Hi, three structural steel shops have signed up as pilots. They can't find welders, and our planning software has no machine to drive yet. I need an 8-axis welding robot gantry that welds stiffeners, end plates and brackets onto beams lying on trestles. The first three have to be welding in those halls before our next funding round, then we build about 30 a year, so long tooling times are out. Our planner must command every joint through one controller, so the arm has to be ours too. Aim for a build cost of €90,000, welding set included.

Beams come in stock lengths up to 12 m and lie in a strip 3 m wide, with seams 0.5 to 1.2 m above the floor. Crane and forklift load them from one long side, so the floor has to stay clear there. The bay is 18 m long, the crane needs everything below 4.3 m, and the slab takes a machine of 10 t. It must arrive on ordinary lorries with a 13 m bed. A run from one end to the other shouldn't take more than a minute.

At the tool I want 6 kg on an ISO 9409-1-63-4-M6 flange, and the wire within 0.5 mm of the seam, though the beams are never quite straight. Plan for a 500 A arc at 60% duty and for wire from 250 kg drums. The halls give us 380 V three-phase and 28 kW. There's dust and spatter everywhere, so make the arm IP54. Stops follow IEC 60204-1 and tie into the customer's fence gate.

The designer's answer:

## What the beams ask for

The worst case for the structure is the arm stretched out at the far edge of the strip: it bends the structure and tries to tip it. For the joints it is the same stretched arm with 6 kg at the flange. Link masses below are estimates.

## One leg or two

| Layout | 3 m strip | Loading side | Result |
|---|---|---|---|
| Arm standing on a floor track | 2.0 m reach less 0.6 m of track: 1.4 m | clear | too short |
| Portal | covered | second rail in the forklift's way | loses |
| Column on one track, arm hung under a boom | covered by 3.41 m of slide travel | clear | chosen |

I leave out a lifting axis. With the torch upright and the wire at 0.5 m, the wrist is 1.17 m below the shoulder, which reaches 1.84 m. The top of the machine is at 3.77 m, so 1 m of upward lift would break the 4.3 m limit.

## Keeping the weight between the rails

About 5.5 t moves along the track, on rails 1 m apart. Slide and arm at the tip pull outward with 0.46 t × 4.85 m = 2.2 t m, the boom with about 1.15 t × 1.9 m = 2.2 t m. Uncorrected, the centre of mass would lie well outside the rail.

Eight steel slabs (1.4 t) in a 0.3 t box on the boom's tail pull back 1.7 t × 1.69 m = 2.9 t m. That leaves 1.5 t m, or 0.3 m off centre, inside the rail at 0.5 m. Full balance would take another 0.9 t and break the slab's limit of 10 t.

By weight alone the machine could still tip when the crane sets a beam down on the boom, so M16 studs bonded into the slab hold every foot down. I reckon with 2 t on the boom's tip. About the outer jack screws, 0.63 m from the track's middle, it pulls with 2 t × 4.55 m = 9.1 t m, and the moving weight holds back 5.5 t × 0.63 m − 1.5 t m = 2.0 t m. The other 7.1 t m lifts the studs on the far side, 1.33 m away, with 5.3 t or 52 kN. If the two nearest take it all, each sees 26 kN or 166 N/mm², and the plainest steel yields at 240.

## A boom that sags 2 mm, not 5

The boom is a 340 mm square box of 10 mm plate. The 460 kg of slide and arm, 4.1 m beyond the column, bends it by 2.1 mm. A 250 mm box would give 5.4 mm. The column widens from 680 to 1085 mm under the boom; a straight one would lengthen the overhang by 0.4 m and add a third to the sag. A camera finds the beam, and a laser sensor at the torch corrects for sag and crooked beams.

## A track that fits on lorries

The bed is 15.8 m long: one section of 1.1 m and three of 4.9 m, each exactly five racks long. The short one gives the energy chain's loop room to run out. Two 180 × 220 × 8 tubes carry the rails. With 20 kN between feet 1050 mm apart, a tube bends 0.05 mm. Rail joints lie at least 675 mm away from the bed's splices.

## Eight drives

To keep the cost down, X and Y have identical drives: 3 kW motor, 50:1 planetary reducer and 25-tooth pinion on a module 3 rack. At 235 mm/s the motor turns at 2990 rpm.

| Axis | Needs | Motor through gears | Reducer allows |
|---|---|---|---|
| X | 5.5 t × 0.5 m/s² = 2.8 kN | 12.7 kN | 8.5 kN |
| Y | 0.46 t × 0.5 m/s² = 0.2 kN | 12.7 kN | 8.5 kN |
| J1 | 150 kg m² × 5 rad/s² = 750 N m | 1240 | 980 |
| J2 | 100 kg m × 9.81 = 980 N m | 1530 | 1225 |
| J3 | 26 kg m × 9.81 = 255 N m | 451 | 412 |
| J4 | (6 × 0.3 + 23 × 0.1) kg m × 9.81 = 40 N m | 119 | 137 |
| J5 | 6 kg × 0.3 m × 9.81 = 18 N m | 102 | 34 |
| J6 | 6 kg × 0.1 m × 9.81 = 6 N m | 32 | 37.5 |

Motor figures are rated and leave out losses; short peaks go higher. The drives limit steady torque where the motor is the stronger. If two of the three blocks on the outer rail carried everything there, each would see about 20 kN of its 77.6 kN. J1 to J5 turn on the bearings inside their reducers.

J2 has the least to spare, so the housings from the elbow on are aluminium. The same walls in iron would weigh 2.6 times as much. The J5 and J6 motors sit at the forearm's knee and drive the wrist by belts.

## The torch cable goes through the middle

The 34 mm torch cable runs through a 42 mm tube in J4 and a 40 mm spindle in J6. With the 6 mm motor cables beside it, J4 would have 2 mm left and would pinch them as it turns. They cross J4 outside, in a loop of their own.

## Pieces for thirty a year

| Pieces | Material | Process | What it asks |
|---|---|---|---|
| Bed, column, boom | S355, with S235 for decks and slabs | cut plate and sawn tube, welded | rail seats and flanges milled after welding |
| Covers, cabinet | DC01 | cut and folded | plain folds, M6 screws |
| Arm base, turret, lower arm | ductile iron | sand casting, milling | draft, 3 mm stock |
| Elbow, forearm, wrist, belt cover | A356 | sand casting, milling | the same |
| Tubes, shafts, tool flange | C45, 6061, shaft steel | turning | seats in line |
| Racks, pinions | C45, 42CrMo4 | milling, hobbing | hardened teeth |

Thirty sets a year don't repay dies, and patterns are ready sooner for the pilots. Motors, reducers, rails, chains, the welding set, drives and controller are bought.

## Supply and stopping

Cabinet, power source, cooler and wire drum travel with the column, so the track's chain carries only mains, network, fence, gas, air and welding return. Welding leads are 120 mm². A stop cuts the arc at once and brakes the axes under power; after 0.5 s torque and the drives' mains go off and the spring brakes apply.

## Building and servicing it

1. Level the bed on its jack screws, bolt its feet down to the slab, then fit rails, racks and carriage.
2. Bolt and dowel the column, then the boom, squared to the track, and hang the slide with its drive.
3. Build the arm from base to wrist at the bench, turn it over and bolt it under the slide.
4. Add cabinet and welding set, lay cables, close the covers, test the stops, calibrate.

A pump oils the track's blocks. The boom's blocks and all racks are greased by hand.

## Check

| Target | Verdict |
|---|---|
| 12 m beams | met: 12.2 m of travel, plus the arm's reach |
| 3 m strip | met: 3.41 m |
| Seams at 0.5 to 1.2 m | reach met with the torch upright; camera's range met. It hangs 2.9 m up and moves only along the track, so the highest seams are 2.9 − 1.2 = 1.7 m away, and a camera that needs 2 m would miss all above 0.9 m. This one measures from 0.5 m. From 1.7 m its 100° see 4 m across the strip and its 70° see 2.4 m along the track, so a 12 m beam takes six pictures. Whether they bring the laser sensor near enough to the seam is to be tested |
| Clear loading side | met: nothing on the floor beyond 0.73 m from the track's middle |
| 18 m bay | met: 15.8 m |
| Below 4.3 m | structure met, 3.77 m; the arm could swing higher, so the controller must keep it down |
| 10 t | about 9.7 t estimated; to be weighed |
| 13 m lorry bed | met: the longest piece, boom with counterweight, is 7.2 m |
| End to end in a minute | met: 52 s |
| 6 kg, ISO flange | flange met; 6 kg met at rest with the arm stretched, by the torques above; at full speed to be tested |
| 0.5 mm at the seam | to be tested |
| 500 A at 60%, 28 kW | to be tested |
| 250 kg drum | met: it rides on the carriage |
| IP54, stop circuit | IP54 missed as drawn: the forearm's 200 × 52 mm port for the torch cable, its 25 mm hole for the J5 and J6 motor cables and the tube through J4 are open to the belts and need seals round their cables. After that the arm is to be tested, and so is the stop circuit with the fence gate |
| One controller for all joints | met in the wiring: one motion controller runs all eight drives over EtherCAT; the planner's commands to it are to be tested |
| First three soon, 30 a year | no dies needed; delivery to be tested |
| €90,000 | not costed; bought parts and shop work have to be priced before release; served by the identical X and Y drives, plain weldments and sand castings |

Weak spots I accept:

- The long weldments need a portal mill, so we depend on a shop that has one.
- The torch cable has only about 11 mm to spare with J5 at +130°, an estimate to be tested.

Weak spots I don't accept:

- Only the controller keeps the arm off boom and column, and below 4.3 m. The joint limits alone don't, so safe position limits have to be set in it and proved before the crane works overhead.
- The feet's studs are reckoned for 2 t set down gently on the boom; a heavier beam, or one that drops, could still tip the machine. Each shop's heaviest beam has to be checked against that, and its slab pull-tested at 26 kN, before the crane loads there.
- The wire liner sags to about 0.8 m above the floor between column and arm, so it can touch high beams near the track. Clearance there is missed. A spring balancer on the slide must hold the liner above them; its place and pull have to be worked out, so that the liner clears the arm and keeps its bend radius of 0.8 m over the slide's whole travel. How well the wire then feeds has to be tested.

The model below still lacks the balancer and the forearm's cable seals. I won't release it until both are in.

design.py (build123d, millimetres) builds the pieces and their assembly, and ends with product, the parts list, where each made piece names the folder of its shop programs. Part 1 of 7:

FILE: design.py
"""Cantilever welding gantry: a floor track (X), a column and boom with a slide (Y), and an inverted six-axis arm."""

import functools
import math
from bisect import bisect
from collections import namedtuple
from itertools import accumulate

from build123d import *


PX, NX, PY, NY, UP, DOWN = (1, 0, 0), (-1, 0, 0), (0, 1, 0), (0, -1, 0), (0, 0, 1), (0, 0, -1)
CUT = Mode.SUBTRACT


def at(x=0, y=0, z=0, up=UP, along=None):
    """A place whose z axis points up and whose x axis points along."""
    return Location(Plane((x, y, z), x_dir=along or (PY if up[0] else PX), z_dir=up))


def grid(dx, dy, x=0, y=0):
    return [(x + i * dx / 2, y + j * dy / 2) for i in ((-1, 1) if dx else (0,)) for j in ((-1, 1) if dy else (0,))]


def ring(d, count, start=0):
    turns = [math.radians(start + 360 * k / count) for k in range(count)]
    return [(d / 2 * math.cos(t), d / 2 * math.sin(t)) for t in turns]


def spread(first, last, count):
    return [first + (last - first) * k / (count - 1) for k in range(count)]


def pitched(length, pitch):
    """Holes at a pitch, centred on a length."""
    count = int(length // pitch)
    return [(length / 2 + pitch * (k - (count - 1) / 2), 0) for k in range(count)]


# ---------------------------------------------------------------- sizes: standard parts and bought units

PITCH = {3: 0.5, 4: 0.7, 5: 0.8, 6: 1, 8: 1.25, 10: 1.5, 12: 1.75, 16: 2, 18: 1, 20: 2.5, 22: 1.5, 24: 3, 30: 1.5}
CLEAR = {3: 3.4, 4: 4.5, 5: 5.5, 6: 6.6, 8: 9, 10: 11, 12: 13.5, 16: 17.5, 20: 22}
CAP_HEAD = {3: (5.5, 2.5), 4: (7, 3), 5: (8.5, 4), 6: (10, 5), 8: (13, 6), 10: (16, 8), 12: (18, 10), 20: (30, 17)}  # ISO 4762: head, key
BUTTON_HEAD = {4: (7.6, 2.2, 2.5), 5: (9.5, 2.75, 3), 6: (10.5, 3.3, 4)}  # ISO 7380: head, height, key
NUT = {5: (8, 4.7), 6: (10, 5.2), 8: (13, 6.8), 12: (18, 10.8), 16: (24, 14.8), 18: (24, 4), 20: (30, 18), 22: (27, 6), 24: (36, 12)}  # flats, height
WASHER = {8: (16, 8.4, 1.6), 10: (20, 10.5, 2), 12: (37, 13, 3), 16: (30, 17, 3)}  # ISO 7089, and ISO 7093 for M12
EYE_BOLT = {12: (30, 12, 20), 16: (35, 14, 27)}  # DIN 580: collar and eye, wire, shank
SHEET_HOLE = 7.5  # M6 through folded covers
PANEL_HOLE = 22.5  # IEC 60947-5-1 panel devices
SKIM = 0.4  # ground off the slide plate
FACING, SEAT_STOCK, DATUM_H = 4, 5, 3  # milled after welding off each flange, and off each seat of a rail or rack; the shoulder that is left beside a seat
FIT, WIDE_FIT = 0.04, 0.15  # off each pilot, and off those of the cycloidal reducers
PRESS = 0.01  # of a bearing's outer ring in its seat
GROOVE = (1.4, 0.8)  # width and depth, as shares of an O-ring's cord
DRAFT = 2
STOCK = 3  # on the machined faces of castings
EDGE_BREAK = 0.3  # on the cut edges of sheet and plate that a hand meets

Guide = namedtuple("Guide", "rail_w rail_h pitch screw sink height gap width body flange length steel holes thread")
X_GUIDE = Guide(45, 38, 105, 12, 17, 60, 9.5, 120, 86, 22, 139, 97, (80, 100), 12)  # ISO 12090 size 45
Y_GUIDE = Guide(34, 29, 80, 8, 12, 48, 7.5, 100, 68, 18, 112, 80, (62, 82), 10)  # ISO 12090 size 35

Servo = namedtuple("Servo", "frame flange pilot pilot_h circle screw shaft shoulder shaft_l key end_screw stator brake encoder")
LARGE_SERVO = Servo(130, 12, 110, 5, 145, 8, 22, 10, 57, 6, 6, 150, 45, 35)  # X, Y and J1
SHOULDER_SERVO = LARGE_SERVO._replace(shoulder=7, shaft_l=32)  # J2: its shaft ends before the crank gears
MEDIUM_SERVO = Servo(80, 8, 70, 3, 90, 6, 19, 5, 35, 6, 5, 130, 42, 33)  # J3
SMALL_SERVO = Servo(60, 7, 50, 3, 70, 5, 14, 5, 30, 5, 5, 72, 28, 22)  # J4, J5 and J6

Cycloid = namedtuple("Cycloid", "flange thick circle count screw pilot sunk out face out_circle out_count out_screw bore seal_ring sun")  # sun: pitch diameter of the gear that drives the cranks
J1_UNIT = Cycloid(250, 22, 228, 10, 10, 200, 20, 64, 176, 146, 9, 12, 80, 112, 80)
J2_UNIT = Cycloid(222, 18, 204, 16, 8, 182, 20, 58, 160, 136, 12, 10, 40, 112, 15.2)
J3_UNIT = Cycloid(160, 15, 146, 16, 6, 130, 16, 46, 112, 94, 9, 8, 32, 75, 11.9)

Wave = namedtuple("Wave", "flange thick circle count screw pilot sunk out length bore shaft face out_circle out_count out_screw hub in_circle in_screw")
J4_UNIT = Wave(175, 13, 158, 12, 6, 140, 38, 29, 76, 46, 56, 118, 92, 12, 6, 66, 56, 4)  # size 40
WRIST_UNIT = Wave(95, 8, 84, 12, 3, 74, 25.5, 19, 51.5, 21, 26, 62, 46, 8, 4, 34, 27.5, 3)  # size 20

# ---------------------------------------------------------------- sizes: rack drives, the same on X and Y

MODULE, PINION_TEETH, RACK_TEETH = 3, 25, 104
TOOTH = math.pi * MODULE
PINION_R = MODULE * PINION_TEETH / 2
RACK_L, RACK_SIDE, RACK_HOLE_Y, RACK_SINK = RACK_TEETH * TOOTH, 30, -17, 9
RACK_HOLES, RACK_BAR_Y = pitched(RACK_L, 122), -20  # the bar under a rack stands back from the pinion's tips
PLANET_FLANGE, PLANET_PILOT, PLANET_L, PLANET_SHAFT, PLANET_KEY = 115, 110, 170, 32, 10
PLANET_HOLES = ring(130, 4, 45)
PINION_FROM, PINION_FACE, PINION_TO, PINION_HUB = 44, 66, 100, 56  # from the reducer's flange
COUPLING_D, COUPLING_SCREW_Z = 44, 30
ADAPTER_HOLES, ADAPTER_SINK, PINION_WINDOW = grid(156, 110), 9, 100
HOOD_L, HOOD_W, HOOD_T, HOOD_SHIFT = 240, 170, 1.5, -17  # the covers of both motors
X_HOOD_H, Y_HOOD_H, HOOD_SCREWS = 590, 480, grid(120, 0, y=12.5)
CLEAT = (40, 25, 10)  # tapped tab that takes a cover's screw
ADAPTER = (190, HOOD_W - 2 * (HOOD_T + CLEAT[2]) - 0.2, 20)  # it slides between the cover's four cleats, which are welded on against it and take the thrust
HOOD_WINDOW = (110, 110, 20)  # a hand reaches the motor's plug through it
HOOD_PLUG_Z = ADAPTER[2] + PLANET_L + LARGE_SERVO.stator + LARGE_SERVO.brake + LARGE_SERVO.encoder / 2

# ---------------------------------------------------------------- sizes: track

BED_HALF, BED_LOW, END_T = 578, 95, 20
BEAM_W, BEAM_H, BEAM_WALL, BEAM_R = 180, 220, 8, 12
BED_TOP = BED_LOW + BEAM_H
BED_INSIDE = 2 * (BED_HALF - BEAM_W)
SHORT, LONG = 1100, 5 * RACK_L
HALF = LONG / 2
STARTS = [SHORT + k * LONG for k in range(3)]
HALVES = [y + k * HALF for y in STARTS for k in range(2)]
TRACK_L = SHORT + 3 * LONG
FOOT_PITCH = 1050
FEET = [165, SHORT - 185] + [y + HALF + FOOT_PITCH * k for y in STARTS for k in range(-2, 3)]
X_STOPS = [FEET[2], FEET[-1]]  # over the outer cross members of the long sections; the short section is the run-out of the chain's loop
HOOKS = [SHORT / 2] + [y + d for y in STARTS for d in (900, LONG - 900)]
CROSS = (100, 150, 6, 10)
DECK_T, DECK_GAP = 3, 120  # hand and key reach the splice bolts through the gap
FOOT_OUT, FOOT_UNDER, FOOT_W, FOOT_T, FOOT_RIB_OUT, FOOT_RIB_H, FOOT_RIB_T, JACK_OUT = 150, 40, 160, 20, 90, 112, 10, 52
HOOK_T, HOOK_Z = 15, 138
PAD_L, PAD_W, PAD_T, PAD_IN, ANCHOR_OUT, ANCHOR_L, ANCHOR_HOLE = 130, 85, 20, 32, 70, 120, 18.5  # the hole passes the 18 mm drill for a bonded M16
JACK_L, JACK_POINT, JACK_SEAT = 135, 18, 6  # ISO 4028 M24, short dog point
RAIL_X, RAIL_PAD = 500, (70, 30)
RAIL_Z = BED_TOP + RAIL_PAD[1]
RAIL_LAP = (HALF - SHORT) / 2  # the near rail's joints lie this far behind the bed's splices, the far rail's before them
RACK_X, RACK_BAR = -410, (30, 60)  # pitch line
RACK_Z = BED_TOP + RACK_BAR[1]
SPLICE_BOLTS, SPLICE_PINS, SPLICE_PIN = grid(660, 64, y=232), grid(440, 0, y=232), 14
COVER_HALF, COVER_TOP, COVER_LOW, COVER_STEP, COVER_LIP, COVER_T, COVER_SCREW_Z, COVER_END = 600, 505, 278, 346, 80, 2, 290, 45
COVER_L = LONG / 3
COVERS = [y + k * COVER_L for y in STARTS for k in range(3)]
END_COVER_LOW, END_COVER_T, NOTCH = 170, 3, (62, 345)
END_SCREWS = [(x, z) for x in (-533, 0, 533) for z in (185, 293)]
CORNER_SCREWS = grid(2 * (COVER_HALF - COVER_T) - CLEAT[0], 0, y=485)
END_SLOTS, END_SLOT_H = grid(1052, 0, y=485), 14
BEAM_SCREW_END, BEAM_SCREWS_Z = 56, (136, 225)
RATING_PLATE, RATING_AT, RATING_HOLES, RIVET_HOLE = (160, 100, 1), (137, 434), grid(146, 86), 3.3
CHAIN_GUIDE, GUIDE_GAP = (30, 92, 3, 2400), 220  # the trough's sides: foot, height, sheet, length; they pass under the carriage
GLIDE_SHELF = (216, 3, 2045)  # carries the upper run beyond the chain's fixed end, and covers the supply
X_POST, X_POST_FOOT, X_BUFFER, X_BUFFER_X = (120, 140, 40), (300, 100, 20), (75, 50, 12, 37), -150
FLAG, SWITCH_D, SWITCH_L = (20, 60, 200), 18, 80  # overtravel cam and switch

Chain = namedtuple("Chain", "width height pitch radius fixed upper")  # upper: its run from the loop to the moving end
X_CHAIN = Chain(210, 60, 80, 220, 4330, [(100, 428), (440, 350), (910, 272), (1450, 243), (1905, 261), (2420, 342), (2920, 462), (3060, 477)])
Y_CHAIN = Chain(200, 60, 80, 125, 800, [(400, 250), (900, 250), (1330, 250)])
X_LOOP, Y_LOOP_X, Y_LOOP_Y = (205, 2375), 3790, -15
CHAIN_END, CHAIN_WALL = 80, 8
CHAIN_FOOT = 10  # under the heads of the end brackets' screws
CHAIN_HOLES, CHAIN_ROOMS = 180, [(-80, -24), (-21, 36), (39, 80)]  # hoses and welding current, mains or motors, signals
FEED_WINDOW, FEED_BEHIND = (180, 220, 12), 230  # in the deck, behind the X chain's fixed end
CHAIN_ANCHOR, CHAIN_ANCHOR_HOLE = (260, 100, 90, 6), 62  # length, lying leg, upright leg, thickness

# ---------------------------------------------------------------- sizes: carriage, column and boom; y from the column's middle

COLUMN_Y = 6170
CARRIAGE_HALF, CARRIAGE_FRONT, CARRIAGE_BACK, CARRIAGE_T = 565, -570, 1080, 40
BLOCK_PAD = (130, 120, 12 - FACING)
CARRIAGE_Z = RAIL_Z + X_GUIDE.height + BLOCK_PAD[2]
CARRIAGE_TOP = CARRIAGE_Z + CARRIAGE_T
X_BLOCKS = [(x, y) for x in (-RAIL_X, RAIL_X) for y in (-470, 470, 960)]
X_BLOCK_HOLES = [spot for x, y in X_BLOCKS for spot in grid(*X_GUIDE.holes[::-1], x, y)]
X_DRIVE_AT, X_SWITCH_AT, DRUM_AT = (RACK_X + PINION_R, 640), (-280, -480), (215, 730)
DRUM_D, DRUM_H, DRUM_HOOD = 510, 800, 330
COLUMN_FOOT, FLANGE_T, PLINTH_T = (1020, 680), 30 - FACING, 40 - FACING
FLANGE_PIN, COLUMN_PINS, HEAD_PINS = (16, 50), [(-400, -305), (400, 305)], grid(0, 450, 510)  # reamed once the boom stands square to the track
COLUMN_BOLTS = [(x, y) for x in (-450, -155, 155, 450) for y in (-255, 255)] + grid(900, 160)
FIXTURE_HOLES, PLINTH_FIXTURE_HOLES = grid(590, 140), grid(720, 140)  # they hold a flange while it is faced
PLINTH_TOP = CARRIAGE_TOP + PLINTH_T
COLUMN_Z = PLINTH_TOP + FLANGE_T
COLUMN_HALF, COLUMN_D, COLUMN_H, COLUMN_T = 340, 340, 2452, 12
COLUMN_REACH, KNEE_LOW, KNEE_HIGH, KNEE_R = 745, 1135, 1835, 40
COLUMN_INSIDE = COLUMN_D - 2 * COLUMN_T
FACE = COLUMN_D / 2
HAND_HOLE, CABLE_SLOT, WINDOW_R = (165, 160, 138, 214), (-240, 150, 70, 200), 0.45  # the radius as a share of the width
LOW_DIAPHRAGMS, HIGH_DIAPHRAGM, DIAPHRAGM_T, CABLE_WAY = (540, 1080), 1900, 10, (100, 130)
DUCT_Z, DUCT_WALL = LOW_DIAPHRAGMS[0] - 20, 3  # a smooth pipe takes the cables up the column
GUSSET, RIB, RIB_T, RIB_HOLE = (168, 270, 35), (85, 295, 22), 15, ([(32, 120)], 15)
HEAD_Z = COLUMN_Z + COLUMN_H
HEAD_FROM, HEAD_TO, HEAD_HALF = -470, 785, 260
HEAD_BOLTS = [(x, y) for x in spread(-436, 749, 4) for y in (-225, 225)]
HEAD_RIBS, BOOM_RIBS = (-256, 278), spread(-390, 676, 3)
BOOM_Z, BOOM_H, BOOM_T = HEAD_Z + 2 * FLANGE_T, 340, 10
BOOM_TOP = BOOM_Z + BOOM_H
TAIL_X, BOOM_X, BOOM_PLATE_L = -1390, -800, 2985
BOOM_TIP = BOOM_X + 2 * BOOM_PLATE_L
BOOM_DIAPHRAGMS = spread(BOOM_X, BOOM_TIP, 11)[:-1]
WEIGHT_L, WEIGHT_W, WEIGHT_H, WEIGHT_Z = 600, 1340, 560, 2905
SLAB, SLABS_X = (1200, 480, 40), spread(238, -238, 8)
WING, WING_Z = (580, 400, 165), (3085, 3270)
SIGN, SIGN_AT = (460, 275, 2), (2000, 3190)
Y_RAIL_Y, Y_RAIL_X, Y_RAIL_L, Y_PAD, Y_RACK_BAR = 135, 830, 2160, (50, 20), (30, 20)
Y_RAIL_Z = BOOM_Z - Y_PAD[1]
Y_RACK_X, Y_RACK_Y = 900, 27.5
Y_POST, Y_BUFFER, Y_POSTS_X = (80, 95, 20), (40, 30, 8, 18), (810, 5150)
GUARD_X, GUARD_L, GUARD_OUT, GUARD_TOP, GUARD_H = 800, 2195, 70, 3036, 96
GUARD_SCREWS = spread(40, GUARD_L - 40, 5)
TRAY_X, TRAY_L, TRAY_W, TRAY_H, TRAY_LIP = 256, 1603, 270, 78, 15
TRAY_SCREWS = [(x, y) for x in spread(200, TRAY_L - 200, 2) for y in (-115, 115)]
CAMERA_X, CAMERA_PAD, CAMERA_PAD_Z, CAMERA_TUBE, CAMERA_TUBE_Z = 3040, (210, 220, 15), 3190, (110, 110, 4, 8, 750), 3228
CAMERA_BOLTS, CAMERA_HOLES, HANGER_T = grid(170, 180), grid(0, 80, 8), 4
CAMERA, CAMERA_Y, CAMERA_TOP, HANGER_Y, HANGER_L = (75, 100, 90), -875, 3005, -875, 120
SHELF_Z, SHELF_T, SHELF_BRACKET = 1175, 10, (440, 290, 55, 15)
CHAIN_ARM = (60, 60, 4, 8)
CLEANER_AT, CLEANER_TILT, CLEANER = (555, 1040), 30, (215, 320, 190)
CLEANER_HOLES, CLEANER_DOOR_SCREWS, CUTTER_SCREWS = grid(120, 130, 20, -15), grid(126, 126, 8, -45), grid(0, 70, 20, 105)
PUMP_Z, PUMP_HOLES = 790, grid(180, 0)
OIL_HOLES = [(x, y - math.copysign(90, y)) for x, y in X_BLOCKS]  # a line from the pump to each block
LINER_GUIDE, LINER_GUIDES_X, LINER_GUIDE_Z = (80, 90, 4), (-150, 450), 2450  # the wire liner's reserve loop hangs between them

# ---------------------------------------------------------------- sizes: welding set and cabinet

WELDER_AT, WELDER_W, WELDER_D, WELDER_H, COOLER_H, BEZEL = (-560, -270), 320, 660, 535, 330, 45
WELDER_FEET = grid(240, 500, y=WELDER_D / 2)
WELDER_SHELF = (445, 700)
CABINET_AT, CABINET_W, CABINET_D, CABINET_H, CABINET_T = (60, -650), 700, 470, 1050, 2
DOOR_LOW, DOOR_D, DOOR_GAP, RETURN = 107, 20, 3, 25
DOOR_H = CABINET_H + CABINET_T - DOOR_LOW
SHELL_Y = DOOR_D + DOOR_GAP
LOCK_GRIP = SHELL_Y + CABINET_T
LOCKS, LAMP_AT, STOP_AT = [(-276, 312), (-276, 847)], (171, 986), (278, 986)
HINGE_AT, HINGES_Z, HINGE_D, HINGE_L = (CABINET_W / 2 + 9, DOOR_D + 8), (230, 930), 14, 40
ISOLATOR_AT, SOCKETS, CABINET_GLAND = (95, 930), [(90, 320), (90, 230)], (-215, 300, 130)
WALL_SCREWS = [(y, z) for y in (290, 400) for z in (585, 780, 1010)] + [(200, 1010)]
LEADS = {  # the cables that leave the cabinet, and their diameters
    "mains": 25, "power source": 16, "X motor": 12, "J1 and J2": 18, "Y motor": 12, "J3 to J6": 20, "arm signals": 12,
    "network": 8, "fence": 8, "weld control": 10, "sensors": 8, "X switch": 5, "Y switch": 5, "pump": 6, "cleaner": 7, "camera": 7, "earth": 6,
}
GLAND_HOLES = dict(zip(LEADS, [(0, 0)] + ring(56, 6) + ring(100, 10)))
TOWER_AT, EYES, TOWER_D, TOWER_POLE, TIER = (286, 80), [(-305, 60), (305, 410)], 56, 135, 52
FAN_AT, FAN, FAN_HOLES = (160, 880), (180, 50), grid(160, 160)
INLET_AT, FILTER, FILTER_HOLES = (185, 370), (250, 16), grid(236, 236)
GASKET = (10, 4.8)  # the door's rim presses it down to the door's gap
EARTH_STUD, EARTH_LUG = (12, 3, 14), (22, 1)  # flange, its height, length; reach and thickness
CABINET_FOOT, CABINET_BOLTS = (50, 5, 400), grid(636, 300, y=250)
PANEL, PANEL_Z, PANEL_HOLES = (640, 880, 5), 585, grid(600, 840)
PANEL_Y = CABINET_D - CABINET_T - CLEAT[2]
PANEL_UNITS = {  # width, height, depth, and places on the mounting panel
    "Large servo drive": (80, 170, 190, [(x, 290) for x in spread(-250, 90, 5)]),
    "Small servo drive": (45, 170, 170, [(x, 290) for x in spread(165, 265, 3)]),
    "Motion controller": (220, 150, 110, [(-180, 55)]),
    "Power supply": (65, 125, 125, [(-15, 55)]),
    "Braking resistor": (50, 200, 35, [(275, 55)]),
    "Mains filter": (85, 170, 110, [(-265, -165)]),
    "Circuit breaker": (75, 130, 75, [(-178, -165), (-98, -165)]),
    "Contactor": (55, 114, 130, [(x, -165) for x in spread(-28, 92, 3)]),
    "Safety relay": (68, 100, 115, [(158, -165)]),
    "Control breaker": (54, 85, 75, [(224, -165), (282, -165)]),
    "Power terminal strip": (300, 50, 48, [(-160, -335)]),
    "Terminal strip": (220, 70, 60, [(110, -335)]),
    "Travel encoder battery": (34, 48, 56, [(248, -335)]),
}
BOARD, BOARD_AT, BOARD_HOLES, STANDOFF = (160, 100, 1.6), (135, 55), grid(148, 88) + grid(0, 88), 10
BOARD_PLUGS = {"safety": -62, "supply": -49, "feeds": -34, "tower": -15, "control": 38}  # along its top edge
BRAKE_PLUGS = sorted(side * x for x in spread(13, 59.5, 4) for side in (-1, 1))  # along its lower edge
PENDANT, PENDANT_TILT, HOLDER_Z, HOLDER_OUT, HOLDER_W, HOLDER_LIP = (240, 290, 55), 24, 790, 50, 170, 18
HOLDER_HOLES = grid(110, 0, y=HOLDER_Z + 22)

# ---------------------------------------------------------------- sizes: slide; from the arm's axis

ARM_X = 2750
SLIDE_FROM, SLIDE_TO, SLIDE_HALF, SLIDE_T = -590, 260, 225, 30 - SKIM
ARM_Z = Y_RAIL_Z - Y_GUIDE.height - SLIDE_T
Y_BLOCKS = grid(370, 2 * Y_RAIL_Y, x=-85)
Y_BLOCK_HOLES, Y_BLOCK_SINK = [spot for x, y in Y_BLOCKS for spot in grid(*Y_GUIDE.holes, x, y)], 11
Y_DRIVE_AT, Y_SWITCH_AT = (-445, Y_RACK_Y + PINION_R), (-560, -65)
LUG, LUGS_X, LUG_Y = (240, 140, 20), (-290, 230), -210
OUTRIGGER, OUTRIGGER_X = (300, 175, 12), -480
MAST, MAST_AT, JIB_L = (120, 60, 3, 6), (-400, 360), 570

# ---------------------------------------------------------------- sizes: arm; x forward, y left, z from its foot

SHOULDER_X, SHOULDER_Z, LOWER_ARM, ELBOW_Z, FOREARM, FLANGE_X = 170, 515, 800, 170, 1030, 100
POSE = {"J1": -10, "J2": 39, "J3": -15, "J4": 40, "J5": 10, "J6": -40}
LIMITS = {"J1": (-165, 165), "J2": (-80, 135), "J3": (-163, 75), "J4": (-180, 180), "J5": (-130, 130), "J6": (-360, 360)}
BASE_FOOT, BASE_FOOT_T, BASE_BOLTS, BASE_H, DRUM_R, WALL = 420, 26, grid(330, 330), 205, 168, 12
BASE_PINS, BASE_PIN = [(192, -130), (-192, 130)], 8
BASE_DECK, J1_OUT_Z = 98, 122
J1_SEAT = J1_OUT_Z + J1_UNIT.out
BOX_X, BOX_Z, BOX_HALF, BOX_PLATE, BOX_WINDOW = -232, 64, 108, (190, 112, 3), (152, 84)  # connector box
BOX_SCREWS, BOX_SOCKETS, BATTERY_X, BATTERY_HOLES = grid(172, 92), grid(0, 46, -19), 57, grid(0, 36)
CONNECTOR, CONNECTOR_WINDOW, CONNECTOR_HOLES, CONNECTOR_H, CONNECTOR_BACK = (113, 43, 5), (86, 35), grid(103, 32), 105, 12  # EN 175301-801 size 16 B
J1_TUBE, J1_TUBE_HOLES, J1_SEAL = (60, 52, 96, 6), ring(80, 4, 45), (75, 8)
J1_MODULE, J1_WHEEL, J1_PINION, J1_FACE = 2, 78, 22, 22
J1_BEARING = (100, 80, 10)  # 6816
J1_PUSH_HOLES = ring(J1_BEARING[0] - 5, 3)  # through the centre gear: the press tool's three pins bear on the bearing's outer ring
J1_MOTOR_X = -J1_MODULE * (J1_WHEEL + J1_PINION) / 2
SKIRT_Z, TURRET_TOP, TURRET_ROOF, BARREL_R, BARREL_LEFT, BARREL_RIGHT = BASE_H + 3, 280, 262, 150, 140, -64
ARM_FACE = -72  # the output faces of J2 and J3
J2_SEAT, J3_SEAT, J2_MOTOR_Y, J3_MOTOR_Y = ARM_FACE + J2_UNIT.out, ARM_FACE + J3_UNIT.out, 42, 30
BARREL_FLOOR, J2_BOSS_R = 33, 88
MOTOR_GUARD, MOTOR_GUARD_R, MOTOR_GUARD_X, MOTOR_GUARD_HOLES = (110, 68, 145, 165, 12), 26, -84, grid(50, 0, -84, 94)
LOWER_ARM_MID, HUB_FACE, HUB_BACK, HUB_FLOOR = -125, ARM_FACE + 4, -180, -91
HUBS = [(0, 119, 84), (LOWER_ARM, 94, 60)]  # place along the arm, radius, radius of the opening
LOWER_ARM_ROWS = [(40, -106, 102, -46, 44, 4, 0), (130, -110, 92, -50, 46, 4, 0), (230, -94, 70, -52, 48, 4, 0), (400, -82, 56, -52, 48, 4, 0),
                  (590, -76, 58, -52, 48, 4, 0), (690, -76, 68, -50, 46, 4, 0), (765, -78, 78, -46, 44, 4, 0)]
LOWER_ARM_WALL, DRESS_POINTS = 8, [at(5, -78.5, 275, PY), at(88, LOWER_ARM_MID, 165, PX)]  # tapped for hose holders
HUB_LUG, HUB_LUG_T = [(-85, 120), (-128, 130, 8), (-128, 175, 8), (-85, 225)], 44
GREASE_PORTS, GREASE_SINK = [(0, 0)], 5  # J2 and J3 are filled through the lower arm's hubs
GREASE_OUTLET, GREASE_THREAD = 10, 12  # and the old grease leaves this far beside the motor
J4_GREASE_PORTS = [at(60, -76, ELBOW_Z, NY), at(60, 130, ELBOW_Z, PY)]
ZERO_HOLE = (4, 6)  # reamed on both sides of each joint: gauge pins in a pair line up at the joint's zero
J1_GREASE_PORTS, J1_GREASE_Z = grid(0, 160, 5), TURRET_TOP + 4
J1_VENT_TURN, J1_VENT_R, J1_VENT_Z, J1_VENT_D = 240, 36, 107, 5.5  # air and old grease leave through the base, the top of J1's gear room as the arm hangs
J1_VENT_MOUTH = DRUM_R + 4
MOTOR_THREAD = 15  # blind, so that no grease passes the screws
HOSE_CLAMP = (40, 15, 2, 32)  # bore, width, thickness, and reach from its screw
CAP_T, CAP_RIM, CAP_HOLE = 3, 18, 40
ELBOW_R, ELBOW_LEFT, ELBOW_BACK, ELBOW_FRONT, J4_SEAT, J4_MOTOR_X = 97, 95, -35, 140, 116, 35
ELBOW_ROWS = [(ELBOW_BACK - 2 * STOCK, -92, 70, -68, 156, 4, 0), (-5, -97, 78, -70, 156, 4, 0), (30, -100, 88, -71, 150, 3.4, 0),
              (90, -101, 99, -88, 116, 2.3, 0), (ELBOW_FRONT + 2 * STOCK, -101, 101, -101, 101, 2, 0)]
ELBOW_SCREWS = [(-60, 10), (148, 10), (-10, 84), (70, 81), (-55, -35), (138, -35)]  # y and z from the forearm's axis
J4_MODULE, J4_WHEEL, J4_PINION, J4_FACE = 1.5, 56, 30, 14
J4_MOTOR_Y = J4_MODULE * (J4_WHEEL + J4_PINION) / 2
J4_OUT, DISC_T, DISC_D, DISC_SPIGOT, DISC_HOLES = J4_SEAT + J4_UNIT.out, 15, 200, (130, 4), ring(178, 8, 22.5)
TORCH_CABLE = 34  # current, wire liner, gas, both water hoses and the shock sensor's cores in one jacket
J4_TUBE, ELBOW_HOLE = (46, 42, 133), 52
TUBE_SEAL = (55, 45, 7)  # on the tails of the J4 tube and the J6 spindle
ROOT_X, ROOT_D, ROOT_FLANGE, ROOT_BORE, ROOT_HOLES, ROOT_PINS = 350, 152, 14, 66, ring(104, 8, 22.5), grid(104, 0)
BEAM_FACE, BEAM_IN, TIP_R = 100, 54, 60
FOREARM_ROWS = [(ROOT_X - STOCK - 1.5, -76, 76, -76, 76, 2, 0), (405, -82, 100, -74, 98, 2.6, 0), (475, -96, 142, -62, 124, 3.6, 0), (570, -98, 152, -42, 123, 4.5, 0),
                (675, -46, 152, -43, 108, 4.5, 0), (775, 28, 150, -47, 93, 4, 0), (880, BEAM_IN - 2, 148, -52, 79, 4, 0), (970, BEAM_IN, 146, -57, 68, 4, 0),
                (FOREARM + TIP_R, BEAM_IN, 146, -TIP_R, TIP_R, 4, 0)]
TORCH_PORT = (585, -4, 200, 52)  # x, y, length, width
WRIST_FACE, WRIST_R, WRIST_BACK, WRIST_BOSS_R, WRIST_CAP_Y, WRIST_WALL, J6_SEAT = 50, 50, -44, 42, -53, 40, 62
J5_SEAT = WRIST_FACE + WRIST_UNIT.out
BELT_PITCH, BELT_W, PULLEY_TEETH, PULLEY_W, PULLEY_SINK, BELT_SLOPE = 5, 9, {"J5": 30, "J6": 44}, 13, 2, 5.2
BELTS = {"J5": (925, 112), "J6": (1200, 127)}  # length and plane
SPANS = {axis: (length - BELT_PITCH * PULLEY_TEETH[axis]) / 2 for axis, (length, _) in BELTS.items()}
MOTOR_PLATE, MOTOR_PLATE_HOLES = (66, 104, 5), grid(40, 90)
BELT_COVER_L, BELT_COVER_R, BELT_COVER_H, BELT_COVER_WALL, BELT_COVER_SINK = 492, (57, 73), 42, 4, 12
BELT_COVER_HOLES = [(x, s * (46 + x / 30)) for x in (45, 180, 320, 438) for s in (-1, 1)] + [(555, 0)]
GEARHEAD_L, GEARHEAD_SHAFT, GEARHEAD_RATIO = 60, 34, 10  # on the J6 motor, with the motor's own flange sizes
BEVEL_MODULE, BEVEL_PINION, BEVEL_WHEEL, BEVEL_TOE, BEVEL_PIN_X = 1.5, 20, 50, 0.75, 25
J6_SHAFT, J6_SHAFT_FLAT = (12, 29, 133), 4.5
J6_BEARING, J6_BEARINGS_X, J6_SEAL = (65, 50, 7), (30, 72), (68, 55, 8)  # two 6810
J6_NOSE, J6_NOSE_HOLES, J6_TAIL_X, J6_TAIL_SEAL_X = (78, 98, 8), ring(89, 12, 15), -46, -42  # pilot, flange, its thickness
WRIST_CAP, WRIST_CAP_PILOT, WRIST_CAP_HOLES = (84, 8), 60, ring(72, 4, 45)
TOOL_D, TOOL_T, TOOL_PILOT, TOOL_HOLES, TOOL_PIN = 80, 12, 40, ring(63, 4, 45), (31.5, 0)  # ISO 9409-1-63-4-M6, with its pilot bored right through
SHOCK_D, SHOCK_L, TORCH_D, TORCH_L, NECK_D, NECK_L, NECK_BEND, NECK_R, NECK_END, NOZZLE, STICK_OUT = 80, 95, 56, 115, 26, 270, 42, 90, 45, (30, 75), 15
SENSOR, SENSOR_X, SENSOR_PLATE, SENSOR_FLAT = (125, 135, 80), 175, (200, 50, 6), 37
SHOCK_HOLES, SENSOR_HOLES = grid(30, 0, x=55), grid(0, 88, x=SENSOR_X)
FEEDER, FEEDER_AT, FEEDER_PLATE_T, FEEDER_HOLES = (230, 170, 180), (-285, 16), 4, grid(160, 110)
FEEDER_Z, FEEDER_SEAM, LID_SCREWS = ELBOW_Z - 56, 35, grid(180, 110, y=101)
LEAD_BRACKET = (100, 128, 120, 3)  # width, distance from J4, length, thickness
WRIST_CABLE = 6  # torsion-rated, one each for J5 and J6; they pass outside J4, whose bore is the torch cable's alone
LOOP_CLIP = (12, 12, 2, 13.5)  # holds both at each end of their loop: bore, width, thickness, and reach from its screw
LOOP_CLIP_R, LOOP_CLIP_TURN = 105, 15  # on the lead bracket, beside the seam sensor's lead
LOOP_ENTRY = (25, 13)  # the hole in the forearm tube, which passes the motors' plugs, and its depth through the curved wall


# ---------------------------------------------------------------- features


def outline(points):
    """A face through corners (x, y) or (x, y, radius)."""
    runs = []
    for k, point in enumerate(points):
        here = Vector(*point[:2])
        if len(point) == 2 or not point[2]:
            runs.append([here])
            continue
        back, ahead = ((Vector(*p[:2]) - here).normalized() for p in (points[k - 1], points[(k + 1) % len(points)]))
        half = math.acos(back.dot(ahead)) / 2
        leg, inset = point[2] / math.tan(half), point[2] / math.sin(half) - point[2]
        runs.append([here + back * leg, here + (back + ahead).normalized() * inset, here + ahead * leg])
    edges = [Edge.make_three_point_arc(*run) for run in runs if len(run) == 3]
    edges += [Edge.make_line(a[-1], b[0]) for a, b in zip(runs, runs[1:] + runs[:1]) if (a[-1] - b[0]).length > 1e-6]
    face = Face(Wire(edges))
    return face if face.normal_at().Z > 0 else -face


def oblong(w, h, x=0, y=0, r=0):
    return [(x - w / 2, y - h / 2, r), (x + w / 2, y - h / 2, r), (x + w / 2, y + h / 2, r), (x - w / 2, y + h / 2, r)]


def pear(a, b):
    """The face round two circles (x, y, radius) and their tangents."""
    heading = math.atan2(b[1] - a[1], b[0] - a[0])
    side = math.acos((a[2] - b[2]) / math.dist(a[:2], b[:2]))
    rim = lambda c, t: (c[0] + c[2] * math.cos(heading + t), c[1] + c[2] * math.sin(heading + t))
    return Face(Wire([Edge.make_three_point_arc(rim(a, side), rim(a, math.pi), rim(a, -side)), Edge.make_line(rim(a, -side), rim(b, -side)),
                      Edge.make_three_point_arc(rim(b, -side), rim(b, 0), rim(b, side)), Edge.make_line(rim(b, side), rim(a, side))]))


def folded(points, t, r):
    """The section of a sheet along a middle line, with the inside radius r at each bend."""
    line, left, right = [Vector(*p) for p in points], [], []
    ways = [(b - a).normalized() for a, b in zip(line, line[1:])]
    for here, back, ahead in zip(line, ways[:1] + ways, ways + ways[-1:]):
        turn = back.cross(ahead).Z
        out = Vector(0, 0, 1).cross(back + ahead) * (t / 2 / (1 + back.dot(ahead)))
        radii = (0, 0) if abs(turn) < 1e-9 else (r, r + t) if turn > 0 else (r + t, r)
        left.append(((here + out).X, (here + out).Y, radii[0]))
        right.append(((here - out).X, (here - out).Y, radii[1]))
    return right + left[::-1]


def prism(section, z0, z1, face=Location(), mode=Mode.ADD, taper=0):
    """Extrudes a section, or a list of its corners, from z0 to z1 over a face."""
    section = outline(section) if isinstance(section, list) else section
    extrude(face * Pos(0, 0, z0) * section, amount=z1 - z0, taper=taper, mode=mode)


def spun(profile, face=Location(), mode=Mode.ADD):
    """Revolves corners (radius, z) about a face's z axis."""
    revolve(face * Plane.XZ.location * outline(profile), Axis(face.position, Plane(face).z_dir), mode=mode)


def ridged(low, high, face):
    """Trims a casting between low and high on a face's x, with draft from a parting on the face's y = 0."""
    reach = 200
    lean = reach * math.tan(math.radians(1.5))
    prism([(low, 0), (low + lean, -reach), (high - lean, -reach), (high, 0), (high - lean, reach), (low + lean, reach)], -2 * reach, 2 * reach, face, Mode.INTERSECT)


def rod(d, z0, z1, face=Location(), mode=Mode.ADD):
    with Locations(face * Pos(0, 0, (z0 + z1) / 2)):
        Cylinder(d / 2, abs(z1 - z0), mode=mode)


def holes(face, spots, d, depth):
    """Holes down from a face; threads are drawn at their major diameter."""
    with Locations(*on(face * Pos(0, 0, -depth / 2), spots)):
        Cylinder(d / 2, depth, mode=CUT)


def slots(face, spots, w, h, depth):
    with Locations(*on(face * Pos(0, 0, -depth / 2), spots)):
        Box(w, h, depth, mode=CUT)


def on(face, spots):
    return [face * Pos(*spot) for spot in spots]


def hexagon(flats):
    return ring(flats / math.cos(math.pi / 6), 6)


def octagon(side, corner):
    a, b = side / 2, side / 2 - corner
    return [(a, -b), (a, b), (b, a), (-b, a), (-a, b), (-a, -b), (-b, -a), (b, -a)]


def sleeve(outer, inner, z0, z1, edge=0.5):
    """The profile of a ring with chamfered outer edges."""
    r = outer / 2
    return [(inner / 2, z0), (r - edge, z0), (r, z0 + edge), (r, z1 - edge), (r - edge, z1), (inner / 2, z1)]


def keyway_top(shaft, key):
    """DIN 6885: the hub keyway's roof, from the axis."""
    return shaft / 2 + {5: 2.3, 6: 2.8, 10: 3.3}[key]


def keyed_bore(shaft, key, z0, z1):
    rod(shaft, z0, z1, mode=CUT)
    prism(oblong(keyway_top(shaft, key), key, keyway_top(shaft, key) / 2), z0, z1, mode=CUT)


def keyed_shaft(shaft, key, z0, z1):
    top = keyway_top(shaft, key) - 0.3
    spun([(0, z0), (shaft / 2 - 0.01, z0), (shaft / 2 - 0.01, z1 - 0.6), (shaft / 2 - 0.6, z1), (0, z1)])
    prism(oblong(top, key - 0.03, top / 2), z0 + 3, z1 - 3)


def gear(module, teeth):
    """An involute spur gear of 20 degrees with a gap on +x, thinned by a twentieth of the module for backlash."""
    pitch, angle = module * teeth / 2, math.radians(20)
    base, root, tip = pitch * math.cos(angle), pitch - 1.25 * module, pitch + module
    involute = lambda a: math.tan(a) - a
    half = lambda r: (math.pi / 2 - 0.05) / teeth + involute(angle) - involute(math.acos(min(base / r, 1)))
    spot = lambda r, t: (r * math.cos(t), r * math.sin(t))
    radii, step, edges = spread(max(base, root), tip, 5), 2 * math.pi / teeth, []
    for t in ((k + 0.5) * step for k in range(teeth)):
        for side in (-1, 1):
            edges.append(Edge.make_spline([Vector(*spot(r, t + side * half(r))) for r in radii]))
            if root < base:
                edges.append(Edge.make_line(spot(root, t + side * half(root)), spot(base, t + side * half(base))))
        edges.append(Edge.make_three_point_arc(spot(tip, t - half(tip)), spot(tip, t), spot(tip, t + half(tip))))
        edges.append(Edge.make_three_point_arc(spot(root, t + half(root)), spot(root, t + step / 2), spot(root, t + step - half(root))))
    face = Face(Wire(edges))
    return face if face.normal_at().Z > 0 else -face


def plate(corners, t, *drilled, windows=()):
    """A flat piece: its outline, sets of through holes (spots, diameter) and windows."""
    with BuildPart() as piece:
        prism(corners, 0, t)
        for window in windows:
            prism(window, 0, t, mode=CUT)
        for spots, d in drilled:
            holes(at(z=t), spots, d, t)
    return piece.part


def deburred(t):
    """Breaks the edges of a piece's outline and windows, on both faces of its sheet or plate."""
    across = lambda edge: edge.geom_type == GeomType.LINE and abs(edge.length - t) < 1e-6

    def with_broken_edges(make):
        def piece(*sizes, as_cut=False):
            blank = make(*sizes)
            if as_cut:
                return blank
            with BuildPart() as dressed:
                add(blank)
                cut_faces = [face for face in dressed.faces() if any(map(across, face.edges()))]
                chamfer([edge for face in cut_faces for edge in face.edges() if not (across(edge) or edge.is_closed)], EDGE_BREAK)
            return dressed.part

        return piece

    return with_broken_edges


def hollow_section(w, h, wall, r, length):
    """Rectangular tube along x, w wide in y and h high."""
    with BuildPart() as tube:
        with BuildSketch(Plane.YZ):
            RectangleRounded(w, h, r)
            RectangleRounded(w - 2 * wall, h - 2 * wall, r - wall, mode=CUT)
        extrude(amount=length)
    return tube.part


def angle_section(leg, wall, length, spots=(), d=0):
    """Equal angle along x, with holes in the leg that lies on z = 0."""
    with BuildPart() as angle:
        prism([(0, 0), (leg, 0), (leg, wall), (wall, wall), (wall, leg), (0, leg)], 0, length, at(up=PX))
        if spots:
            holes(at(z=wall), spots, d, wall)
    return angle.part


def section(x, y0, y1, z0, z1, n, mid, slope):
    """The outline across x of a cast link: widest at the parting mid, with n from 2 (ellipse) to 6 (nearly square)."""
    y, half, edges = (y0 + y1) / 2, (y1 - y0) / 2, []
    for high in (z1 - mid, z0 - mid):
        lean = min(slope * abs(high), 0.6 * half)
        turns = [k * math.pi / 400 for k in range(401)]
        rise = [abs(math.sin(t)) ** (2 / n) if 0 < k < 400 else 0 for k, t in enumerate(turns)]
        fine = [(x, y + (half - lean * r) * math.copysign(abs(math.cos(t)) ** (2 / n), math.cos(t)), mid + high * r) for t, r in zip(turns, rise)]
        run = [0, *accumulate(math.dist(a, b) for a, b in zip(fine, fine[1:]))]
        spots = [(bisect(run, s) - 1, s) for s in spread(0, run[-1], 13)[1:-1]]
        inner = [Vector(fine[i]) + (Vector(fine[i + 1]) - Vector(fine[i])) * ((s - run[i]) / (run[i + 1] - run[i])) for i, s in spots]
        ways = [Vector(0, -lean, way * high).normalized() * (run[-1] / 12) for way in (1, -1)]
        edges.append(Edge.make_spline([Vector(fine[0]), *inner, Vector(fine[-1])], ways, parameters=list(range(13)), scale=False))
    return Wire(edges)


def even(rows, count=20):
    """Rows at even steps, on curves that pass through the given ones without overshooting."""
    steps = [math.hypot(b[0] - a[0], max(abs(v - u) for u, v in zip(a[1:5], b[1:5]))) for a, b in zip(rows, rows[1:])]
    rates = [[(v - u) / h for u, v in zip(a, b)] for a, b, h in zip(rows, rows[1:], steps)]
    slopes = [rates[0], *([2 * p * q / (p + q) if p * q > 0 else 0 for p, q in zip(a, b)] for a, b in zip(rates, rates[1:])), rates[-1]]
    out = []
    for s in spread(0, sum(steps), count):
        k = 0
        while k < len(steps) - 1 and s > steps[k]:
            s, k = s - steps[k], k + 1
        t, h = s / steps[k], steps[k]
        out.append([(1 + 2 * t) * (1 - t) ** 2 * a + t * (1 - t) ** 2 * h * p + t * t * (3 - 2 * t) * b + t * t * (t - 1) * h * q
                    for a, b, p, q in zip(rows[k], rows[k + 1], slopes[k], slopes[k + 1])])
    return out


def flowing(rows, place=Location(), count=20):
    """A smooth, drafted solid along x through rows (x, y0, y1, z0, z1, n, mid)."""
    return Solid.make_loft([place * section(*row, math.tan(math.radians(DRAFT))) for row in even(rows, count)])


def inside(rows, wall):
    """The rows of the room within a wall."""
    near = [(rows[max(k - 1, 0)], rows[min(k + 1, len(rows) - 1)]) for k in range(len(rows))]
    return [(r[0], *(r[i] + wall * math.hypot(1, (b[i] - a[i]) / (b[0] - a[0])) * (1 if i % 2 else -1) for i in range(1, 5)), *r[5:]) for r, (a, b) in zip(rows, near)]


def barrel_end(rows, radius):
    """Closes the last row as a barrel about y."""
    x, y0, y1, z0, z1, n, mid = rows[-1]
    return rows[:-1] + [(x - radius * (1 - math.sqrt(1 - f * f)), y0, y1, z0 * f, z1 * f, n, mid) for f in (1, 0.97, 0.9, 0.8, 0.65, 0.5, 0.3, 0.14)]


Seat = namedtuple("Seat", "face d rise open fit", defaults=(0, False))  # a round cut that rises from its floor; open: cored already
Flat = namedtuple("Flat", "face w h rise")  # a faced area
Drilled = namedtuple("Drilled", "face spots d depth reamed flat", defaults=(False, False))
Blind = namedtuple("Blind", "face d depth")  # a hole that ends in the drill's point


def cord_for(pilot):
    return 2 if pilot > 100 else 1.5


def ring_groove(face, pilot):
    """The corner round a pilot in which a flange squeezes an O-ring by a fifth"""
    cord = cord_for(pilot)
    return Seat(face * Pos(0, 0, -GROOVE[1] * cord), pilot + 2 * GROOVE[0] * cord, GROOVE[1] * cord, pilot)


def zero_hole(x, y, z, out):
    """A mastering hole that starts just outside a link's skin."""
    d, depth = ZERO_HOLE
    return Blind(at(x, y, z, out) * Pos(0, 0, 2), d, depth + 2)


def machined(cuts):
    for cut in cuts:
        if isinstance(cut, Seat):
            rod(cut.d, 0, cut.rise, cut.face, CUT)
        elif isinstance(cut, Flat):
            prism(oblong(cut.w, cut.h), 0, cut.rise, cut.face, CUT)
        elif isinstance(cut, Blind):
            spun([(0, -cut.depth - 0.3 * cut.d), (cut.d / 2, -cut.depth), (cut.d / 2, 0), (0, 0)], cut.face, CUT)
        else:
            holes(*cut[:4])

# ---------------------------------------------------------------- standard parts


def make_screw(name):
    standard, d, length = SCREWS[name]
    with BuildPart() as screw:
        shank = [(0, -length), (0.4 * d, -length), (d / 2, 0.1 * d - length), (d / 2, 0)]
        if standard == "ISO4762":
            (head, key), top = CAP_HEAD[d], d
            spun(shank + [(head / 2, 0), (head / 2, 0.9 * top), (0.44 * head, top), (0, top)])
        elif standard == "ISO7380":
            head, top, key = BUTTON_HEAD[d]
            spun(shank + [(head / 2, 0), (head / 2, 0.25 * top), (0.25 * head, top), (0, top)])
        else:
            top, key = 0, d / 2
            spun(shank + [(0, 0)])
        prism(hexagon(key), top - 0.4 * d, top, mode=CUT)
    return screw.part


def make_nut(d):
    flats, height = NUT[d]
    with BuildPart() as nut:
        prism(hexagon(flats), 0, height)
        spun(sleeve(1.2 * flats, d, 0, height, min(0.11 * flats, 0.45 * height)), mode=Mode.INTERSECT)
    return nut.part


def make_lock_nut(d):
    flats, height = NUT[d]
    with BuildPart() as nut:
        add(make_nut(d))
        spun(sleeve(0.92 * flats, d, height - 1, 1.35 * height, 0.8))  # the nylon ring's collar
    return nut.part


def make_rivet(d, grip):
    r, h = 0.87 * d, 0.6 * d
    with BuildPart() as rivet:
        spun([(0, -grip - h), (r, -grip - h, 0.95 * h), (r, -grip), (d / 2, -grip), (d / 2, 0), (r, 0), (r, h, 0.95 * h), (0, h)])
    return rivet.part


def make_pin(d, length):
    with BuildPart() as pin:
        spun(sleeve(d, 0, 0, length, 0.1 * d))
    return pin.part


def make_anchor_stud():
    with BuildPart() as stud:  # the length that is bonded into the floor is left off
        spun(sleeve(16, 0, -ANCHOR_L, 0, 1))
    return stud.part


def make_ring(outer, inner, width):
    with BuildPart() as race:
        spun(sleeve(outer, inner, 0, width, 0.3))
    return race.part


def make_o_ring(bore, cord=3):
    with BuildPart() as seal:
        Torus((bore + cord) / 2, cord / 2)
    return seal.part


def make_pilot_ring(pilot):
    return make_o_ring(pilot, cord_for(pilot))


def make_eye_bolt(d=12):
    collar, wire, shank = EYE_BOLT[d]
    with BuildPart() as eye:
        spun([(0, -shank), (d / 2, -shank), (d / 2, 0), (collar / 2, 0), (collar / 2, 5), (0.3 * collar, wire - 1), (0, wire - 1)])
        with Locations(at(z=collar / 2 + wire, up=NY)):
            Torus((collar + wire) / 2, wire / 2)
    return eye.part


def make_buffer(d, height, thread, stud):
    with BuildPart() as buffer:
        spun([(0, -stud), (thread / 2, -stud), (thread / 2, 0), (d / 2, 0), (d / 2, height, 3), (0, height)])
    return buffer.part


def make_overtravel_switch():
    with BuildPart() as switch:
        spun(sleeve(SWITCH_D, 0, 0, SWITCH_L, 1))
        rod(10, SWITCH_L, SWITCH_L + 12)
    return switch.part


def rail_section(guide, play=0):
    w, waist, h = guide.rail_w / 2 + play, 0.37 * guide.rail_w + play, guide.rail_h
    side = [(w, 0), (w, 0.45 * h), (waist, 0.58 * h), (waist, 0.68 * h), (w, 0.8 * h), (w, 0.95 * h + play), (w - 0.05 * h, h + play)]
    return side + [(-y, z) for y, z in side[::-1]]


def rail_holes(guide, length):
    """No end stands more than half a pitch beyond its last screw."""
    count = math.ceil(length / guide.pitch)
    return [(length / 2 + guide.pitch * (k - (count - 1) / 2), 0) for k in range(count)]


def make_rail(guide, length, spots=None):
    spots = spots or rail_holes(guide, length)
    with BuildPart() as rail:
        prism(rail_section(guide), 0, length, at(up=PX))
        holes(at(z=guide.rail_h), spots, CLEAR[guide.screw] + 0.5, guide.rail_h)
        holes(at(z=guide.rail_h), spots, CAP_HEAD[guide.screw][0] + 2, guide.sink)
    return rail.part


def make_rail_block(guide):
    with BuildPart() as block:
        prism(oblong(guide.steel, guide.body), guide.gap, guide.height)
        prism(oblong(guide.steel, guide.width), guide.height - guide.flange, guide.height)
        prism(oblong(guide.length, guide.body - 3, r=3), guide.gap, guide.height - 2)  # end caps with their wipers
        prism(rail_section(guide, 0.1), -guide.length, guide.length, at(up=PX), CUT)
        holes(at(z=guide.height), grid(*guide.holes), guide.thread, guide.flange)
    return block.part


def servo_holes(servo):
    return ring(servo.circle, 4, 45)


def make_servo_stator(servo):
    with BuildPart() as stator:  # the flange's face lies on z = 0
        prism(oblong(servo.frame, servo.frame, r=servo.frame / 14), -servo.flange, 0)
        prism(octagon(servo.frame, 0.34 * servo.frame), -servo.stator, -servo.flange)
        spun(sleeve(servo.pilot - FIT, 0, -1, servo.pilot_h))
        holes(at(), servo_holes(servo), CLEAR[servo.screw], servo.flange)
        rod(0.5 * servo.frame + 1, 12 - servo.stator, -servo.flange - 8, mode=CUT)  # air gap
        rod(servo.shaft + 6.1, -servo.stator / 2, servo.pilot_h, mode=CUT)  # in the front bearing
        rod(servo.shaft + 0.1, -servo.stator, 0, mode=CUT)  # in the rear bearing
    return stator.part


def make_servo_rotor(servo):
    with BuildPart() as rotor:
        keyed_shaft(servo.shaft, servo.key, servo.shoulder, servo.shaft_l)
        rod(servo.shaft + 6, -servo.stator / 2, servo.shoulder)
        rod(0.5 * servo.frame, 13 - servo.stator, -servo.flange - 9)  # magnets
        rod(servo.shaft, -servo.stator - servo.brake - 8, -servo.stator / 2)
        rod(0.6 * servo.frame, -servo.stator - 10, -servo.stator - 6)  # brake disc
        holes(at(z=servo.shaft_l), [(0, 0)], servo.end_screw, 3 * servo.end_screw)
    return rotor.part


def make_servo_brake(servo):
    with BuildPart() as brake:
        prism(octagon(servo.frame - 2, 0.34 * servo.frame), -servo.stator - servo.brake, -servo.stator)
        rod(0.6 * servo.frame + 2, -servo.stator - 10.3, -servo.stator, mode=CUT)
        rod(servo.shaft + 2, -servo.stator - servo.brake, -servo.stator, mode=CUT)
    return brake.part


def servo_length(servo):
    return servo.stator + servo.brake + servo.encoder


def make_servo_encoder(servo):
    front, back, r = -servo.stator - servo.brake, -servo_length(servo), 0.36 * servo.frame
    with BuildPart() as encoder:
        spun([(0, back), (r, back, 5), (r, front), (servo.shaft / 2 + 1, front), (servo.shaft / 2 + 1, front - 9), (0, front - 9)])
        rod(0.6 * servo.encoder, r - 4, servo.frame / 2, at(z=(front + back) / 2, up=NX))  # keyed socket for power, brake and feedback
    return encoder.part


# ---------------------------------------------------------------- track


def cover_screws(length):
    return spread(COVER_END, length - COVER_END, 3 if length == SHORT else 5)


def beam_screws(length):
    return [(y, z) for y in (BEAM_SCREW_END, length - BEAM_SCREW_END) for z in BEAM_SCREWS_Z]


def make_bed_beam(length=LONG):
    stations = cover_screws(SHORT) if length == SHORT else [k * COVER_L + y for k in range(3) for y in cover_screws(COVER_L)]
    screws = [(y, COVER_SCREW_Z) for y in stations] + beam_screws(length)
    with BuildPart() as beam:
        add(hollow_section(BEAM_W, BEAM_H, BEAM_WALL, BEAM_R, length - 2 * END_T))
        holes(at(-END_T, -BEAM_W / 2, up=NY), [(y, z - BED_LOW - BEAM_H / 2) for y, z in screws], 6, BEAM_WALL)
    return beam.part


def make_short_bed_beam():
    return make_bed_beam(SHORT)


@deburred(END_T)
def make_bed_end_plate():
    return plate(oblong(2 * BED_HALF, BEAM_H, y=BED_LOW + BEAM_H / 2, r=3), END_T, (SPLICE_BOLTS, CLEAR[20]), (SPLICE_PINS, SPLICE_PIN), (END_SCREWS, 6))


def make_cross_member():
    return hollow_section(*CROSS, BED_INSIDE)


@deburred(DECK_T)
def make_deck(length=HALF - END_T - DECK_GAP):
    return plate(oblong(BED_INSIDE - 4, length - 2, y=length / 2), DECK_T)


@deburred(DECK_T)
def make_short_deck():
    return make_deck(SHORT - 2 * END_T - DECK_GAP, as_cut=True)


@deburred(CHAIN_GUIDE[2])
def make_chain_guide():
    foot, h, t, length = CHAIN_GUIDE
    with BuildPart() as guide:
        prism(folded([(foot, t / 2), (t / 2, t / 2), (t / 2, h)], t, t), 0, length, at(up=PX))
    return guide.part


@deburred(GLIDE_SHELF[1])
def make_glide_shelf():
    w, t, length = GLIDE_SHELF
    y, top = (w - t) / 2, X_CHAIN.height - t / 2
    with BuildPart() as shelf:
        prism(folded([(-y, 0), (-y, top), (y, top), (y, 0)], t, t), 0.5, length - 0.5, at(up=PX))
    return shelf.part


def seat_bar(bar, length, datum, spots, thread, depth=None):
    """A flat bar that is welded on, then milled level up to a shoulder at datum and tapped for a rail or rack."""
    w, h = bar
    with BuildPart() as seat:
        prism([(-w / 2, 0), (w / 2, 0), (w / 2, h + DATUM_H), (datum, h + DATUM_H), (datum, h), (-w / 2, h)], 0, length, at(up=PX))
        holes(at(z=h), spots, thread, depth or h)
    return seat.part


def x_rail_holes(side, start, end):
    """The screws of the near (-1) or far (1) rail between two places on the track, measured from the first."""
    stations = [SHORT - side * RAIL_LAP + k * HALF + y for k in range(-1, len(HALVES) + 1) for y, _ in rail_holes(X_GUIDE, HALF)]
    return [(abs(y - start), 0) for y in stations if min(start, end) + 15 < y < max(start, end) - 15]


def make_x_rail(side, start, end):
    return make_rail(X_GUIDE, end - start, x_rail_holes(side, start, end))


def make_rail_pad(side=-1, start=SHORT, end=SHORT + HALF):
    return seat_bar(RAIL_PAD, abs(end - start), X_GUIDE.rail_w / 2, x_rail_holes(side, start, end), X_GUIDE.screw)


def make_short_rail_pad():
    return make_rail_pad(-1, 0, SHORT)


def make_far_short_rail_pad():
    return make_rail_pad(1, SHORT, 0)


RACK_BACK, RACK_SCREW_Y = RACK_SIDE - MODULE + RACK_BAR_Y, RACK_BAR_Y - RACK_HOLE_Y


def make_rack_bar():
    return seat_bar(RACK_BAR, RACK_L, RACK_BACK, [((x + RACK_L / 2) % RACK_L, RACK_SCREW_Y) for x, _ in RACK_HOLES], 8, 18)  # each rack lies half on one bar and half on the next


def make_rack():
    slope, half, root = math.tan(math.radians(20)), TOOTH / 4 - 0.05, -1.25 * MODULE
    tooth = [(half - root * slope, root, 0.6), (half - MODULE * slope, MODULE, 0), (MODULE * slope - half, MODULE, 0), (root * slope - half, root, 0.6)]
    teeth = [((k + 0.5) * TOOTH + x, y, r) for k in reversed(range(RACK_TEETH)) for x, y, r in tooth]
    with BuildPart() as rack:
        prism([(0, MODULE - RACK_SIDE), (RACK_L, MODULE - RACK_SIDE), (RACK_L, root), *teeth, (0, root)], 0, RACK_SIDE)
        holes(at(0, RACK_HOLE_Y, RACK_SIDE), RACK_HOLES, CLEAR[8], RACK_SIDE)
        holes(at(0, RACK_HOLE_Y, RACK_SIDE), RACK_HOLES, 15, RACK_SINK)
    return rack.part


def make_foot_plate():
    return plate(oblong(FOOT_OUT + FOOT_UNDER, FOOT_W, x=(FOOT_OUT - FOOT_UNDER) / 2), FOOT_T, ([(JACK_OUT, 0)], 24), ([(JACK_OUT + ANCHOR_OUT, 0)], ANCHOR_HOLE))


def make_foot_gusset():
    return plate([(0, 0), (FOOT_RIB_OUT, 0), (FOOT_RIB_OUT, 14), (10, FOOT_RIB_H), (0, FOOT_RIB_H)], FOOT_RIB_T)


def make_lifting_hook():
    return plate([(0, 0), (12, 0), (28, 100, 18), (72, 100, 14), (74, 72), (90, 72), (90, 128, 30), (0, 128)], HOOK_T)


def make_floor_pad():
    return plate(oblong(PAD_L, PAD_W, x=PAD_L / 2 - PAD_IN, r=3), PAD_T, ([(0, 0)], JACK_POINT + 0.5), ([(ANCHOR_OUT, 0)], ANCHOR_HOLE))


def make_jack_screw():
    with BuildPart() as screw:  # its dog point stands in the floor pad
        spun(sleeve(24, 0, 0, JACK_L - JACK_SEAT, 1))
        spun(sleeve(JACK_POINT, 0, -JACK_SEAT, 1))
        prism(hexagon(12), JACK_L - JACK_SEAT - 12, JACK_L, mode=CUT)
    return screw.part


@deburred(COVER_T)
def make_side_cover(length=COVER_L):
    t, out = COVER_T, COVER_HALF - BED_HALF
    line = [(t / 2, COVER_LOW), (t / 2, COVER_STEP - out + t), (out - t / 2, COVER_STEP), (out - t / 2, COVER_TOP - t / 2), (out - COVER_LIP, COVER_TOP - t / 2)]
    with BuildPart() as cover:
        prism(folded([(-y, z) for y, z in line], t, t), 0.5, length - 0.5, at(up=PX))
        holes(at(y=-t, up=NY), [(x, COVER_SCREW_Z) for x in cover_screws(length)], SHEET_HOLE, t)
    return cover.part


@deburred(COVER_T)
def make_short_side_cover():
    return make_side_cover(SHORT, as_cut=True)


@deburred(COVER_T)
def make_rating_side_cover():
    with BuildPart() as cover:
        add(make_short_side_cover(as_cut=True))
        holes(at(SHORT - RATING_AT[0], BED_HALF - COVER_HALF, RATING_AT[1], NY), RATING_HOLES, RIVET_HOLE, COVER_T)
    return cover.part


@deburred(END_COVER_T)
def make_end_cover():
    side = [(BED_HALF, END_COVER_LOW), (BED_HALF, COVER_STEP - 20), (COVER_HALF, COVER_STEP), (COVER_HALF, COVER_TOP, 4)]
    notch = [(NOTCH[1], COVER_TOP, 2), (NOTCH[1], BED_TOP, 3), (NOTCH[0], BED_TOP, 3), (NOTCH[0], COVER_TOP, 2)]
    return plate(side + notch + [(-x, *rest) for x, *rest in side[::-1]], END_COVER_T, (END_SCREWS + CORNER_SCREWS, SHEET_HOLE),
                 windows=[oblong(SHEET_HOLE, END_SLOT_H, *spot, SHEET_HOLE / 2) for spot in END_SLOTS])


def make_cleat():
    return plate(oblong(*CLEAT[:2]), CLEAT[2], ([(0, 0)], 6))


@deburred(RATING_PLATE[2])
def make_rating_plate():
    return plate(oblong(*RATING_PLATE[:2], r=4), RATING_PLATE[2], (RATING_HOLES, RIVET_HOLE))
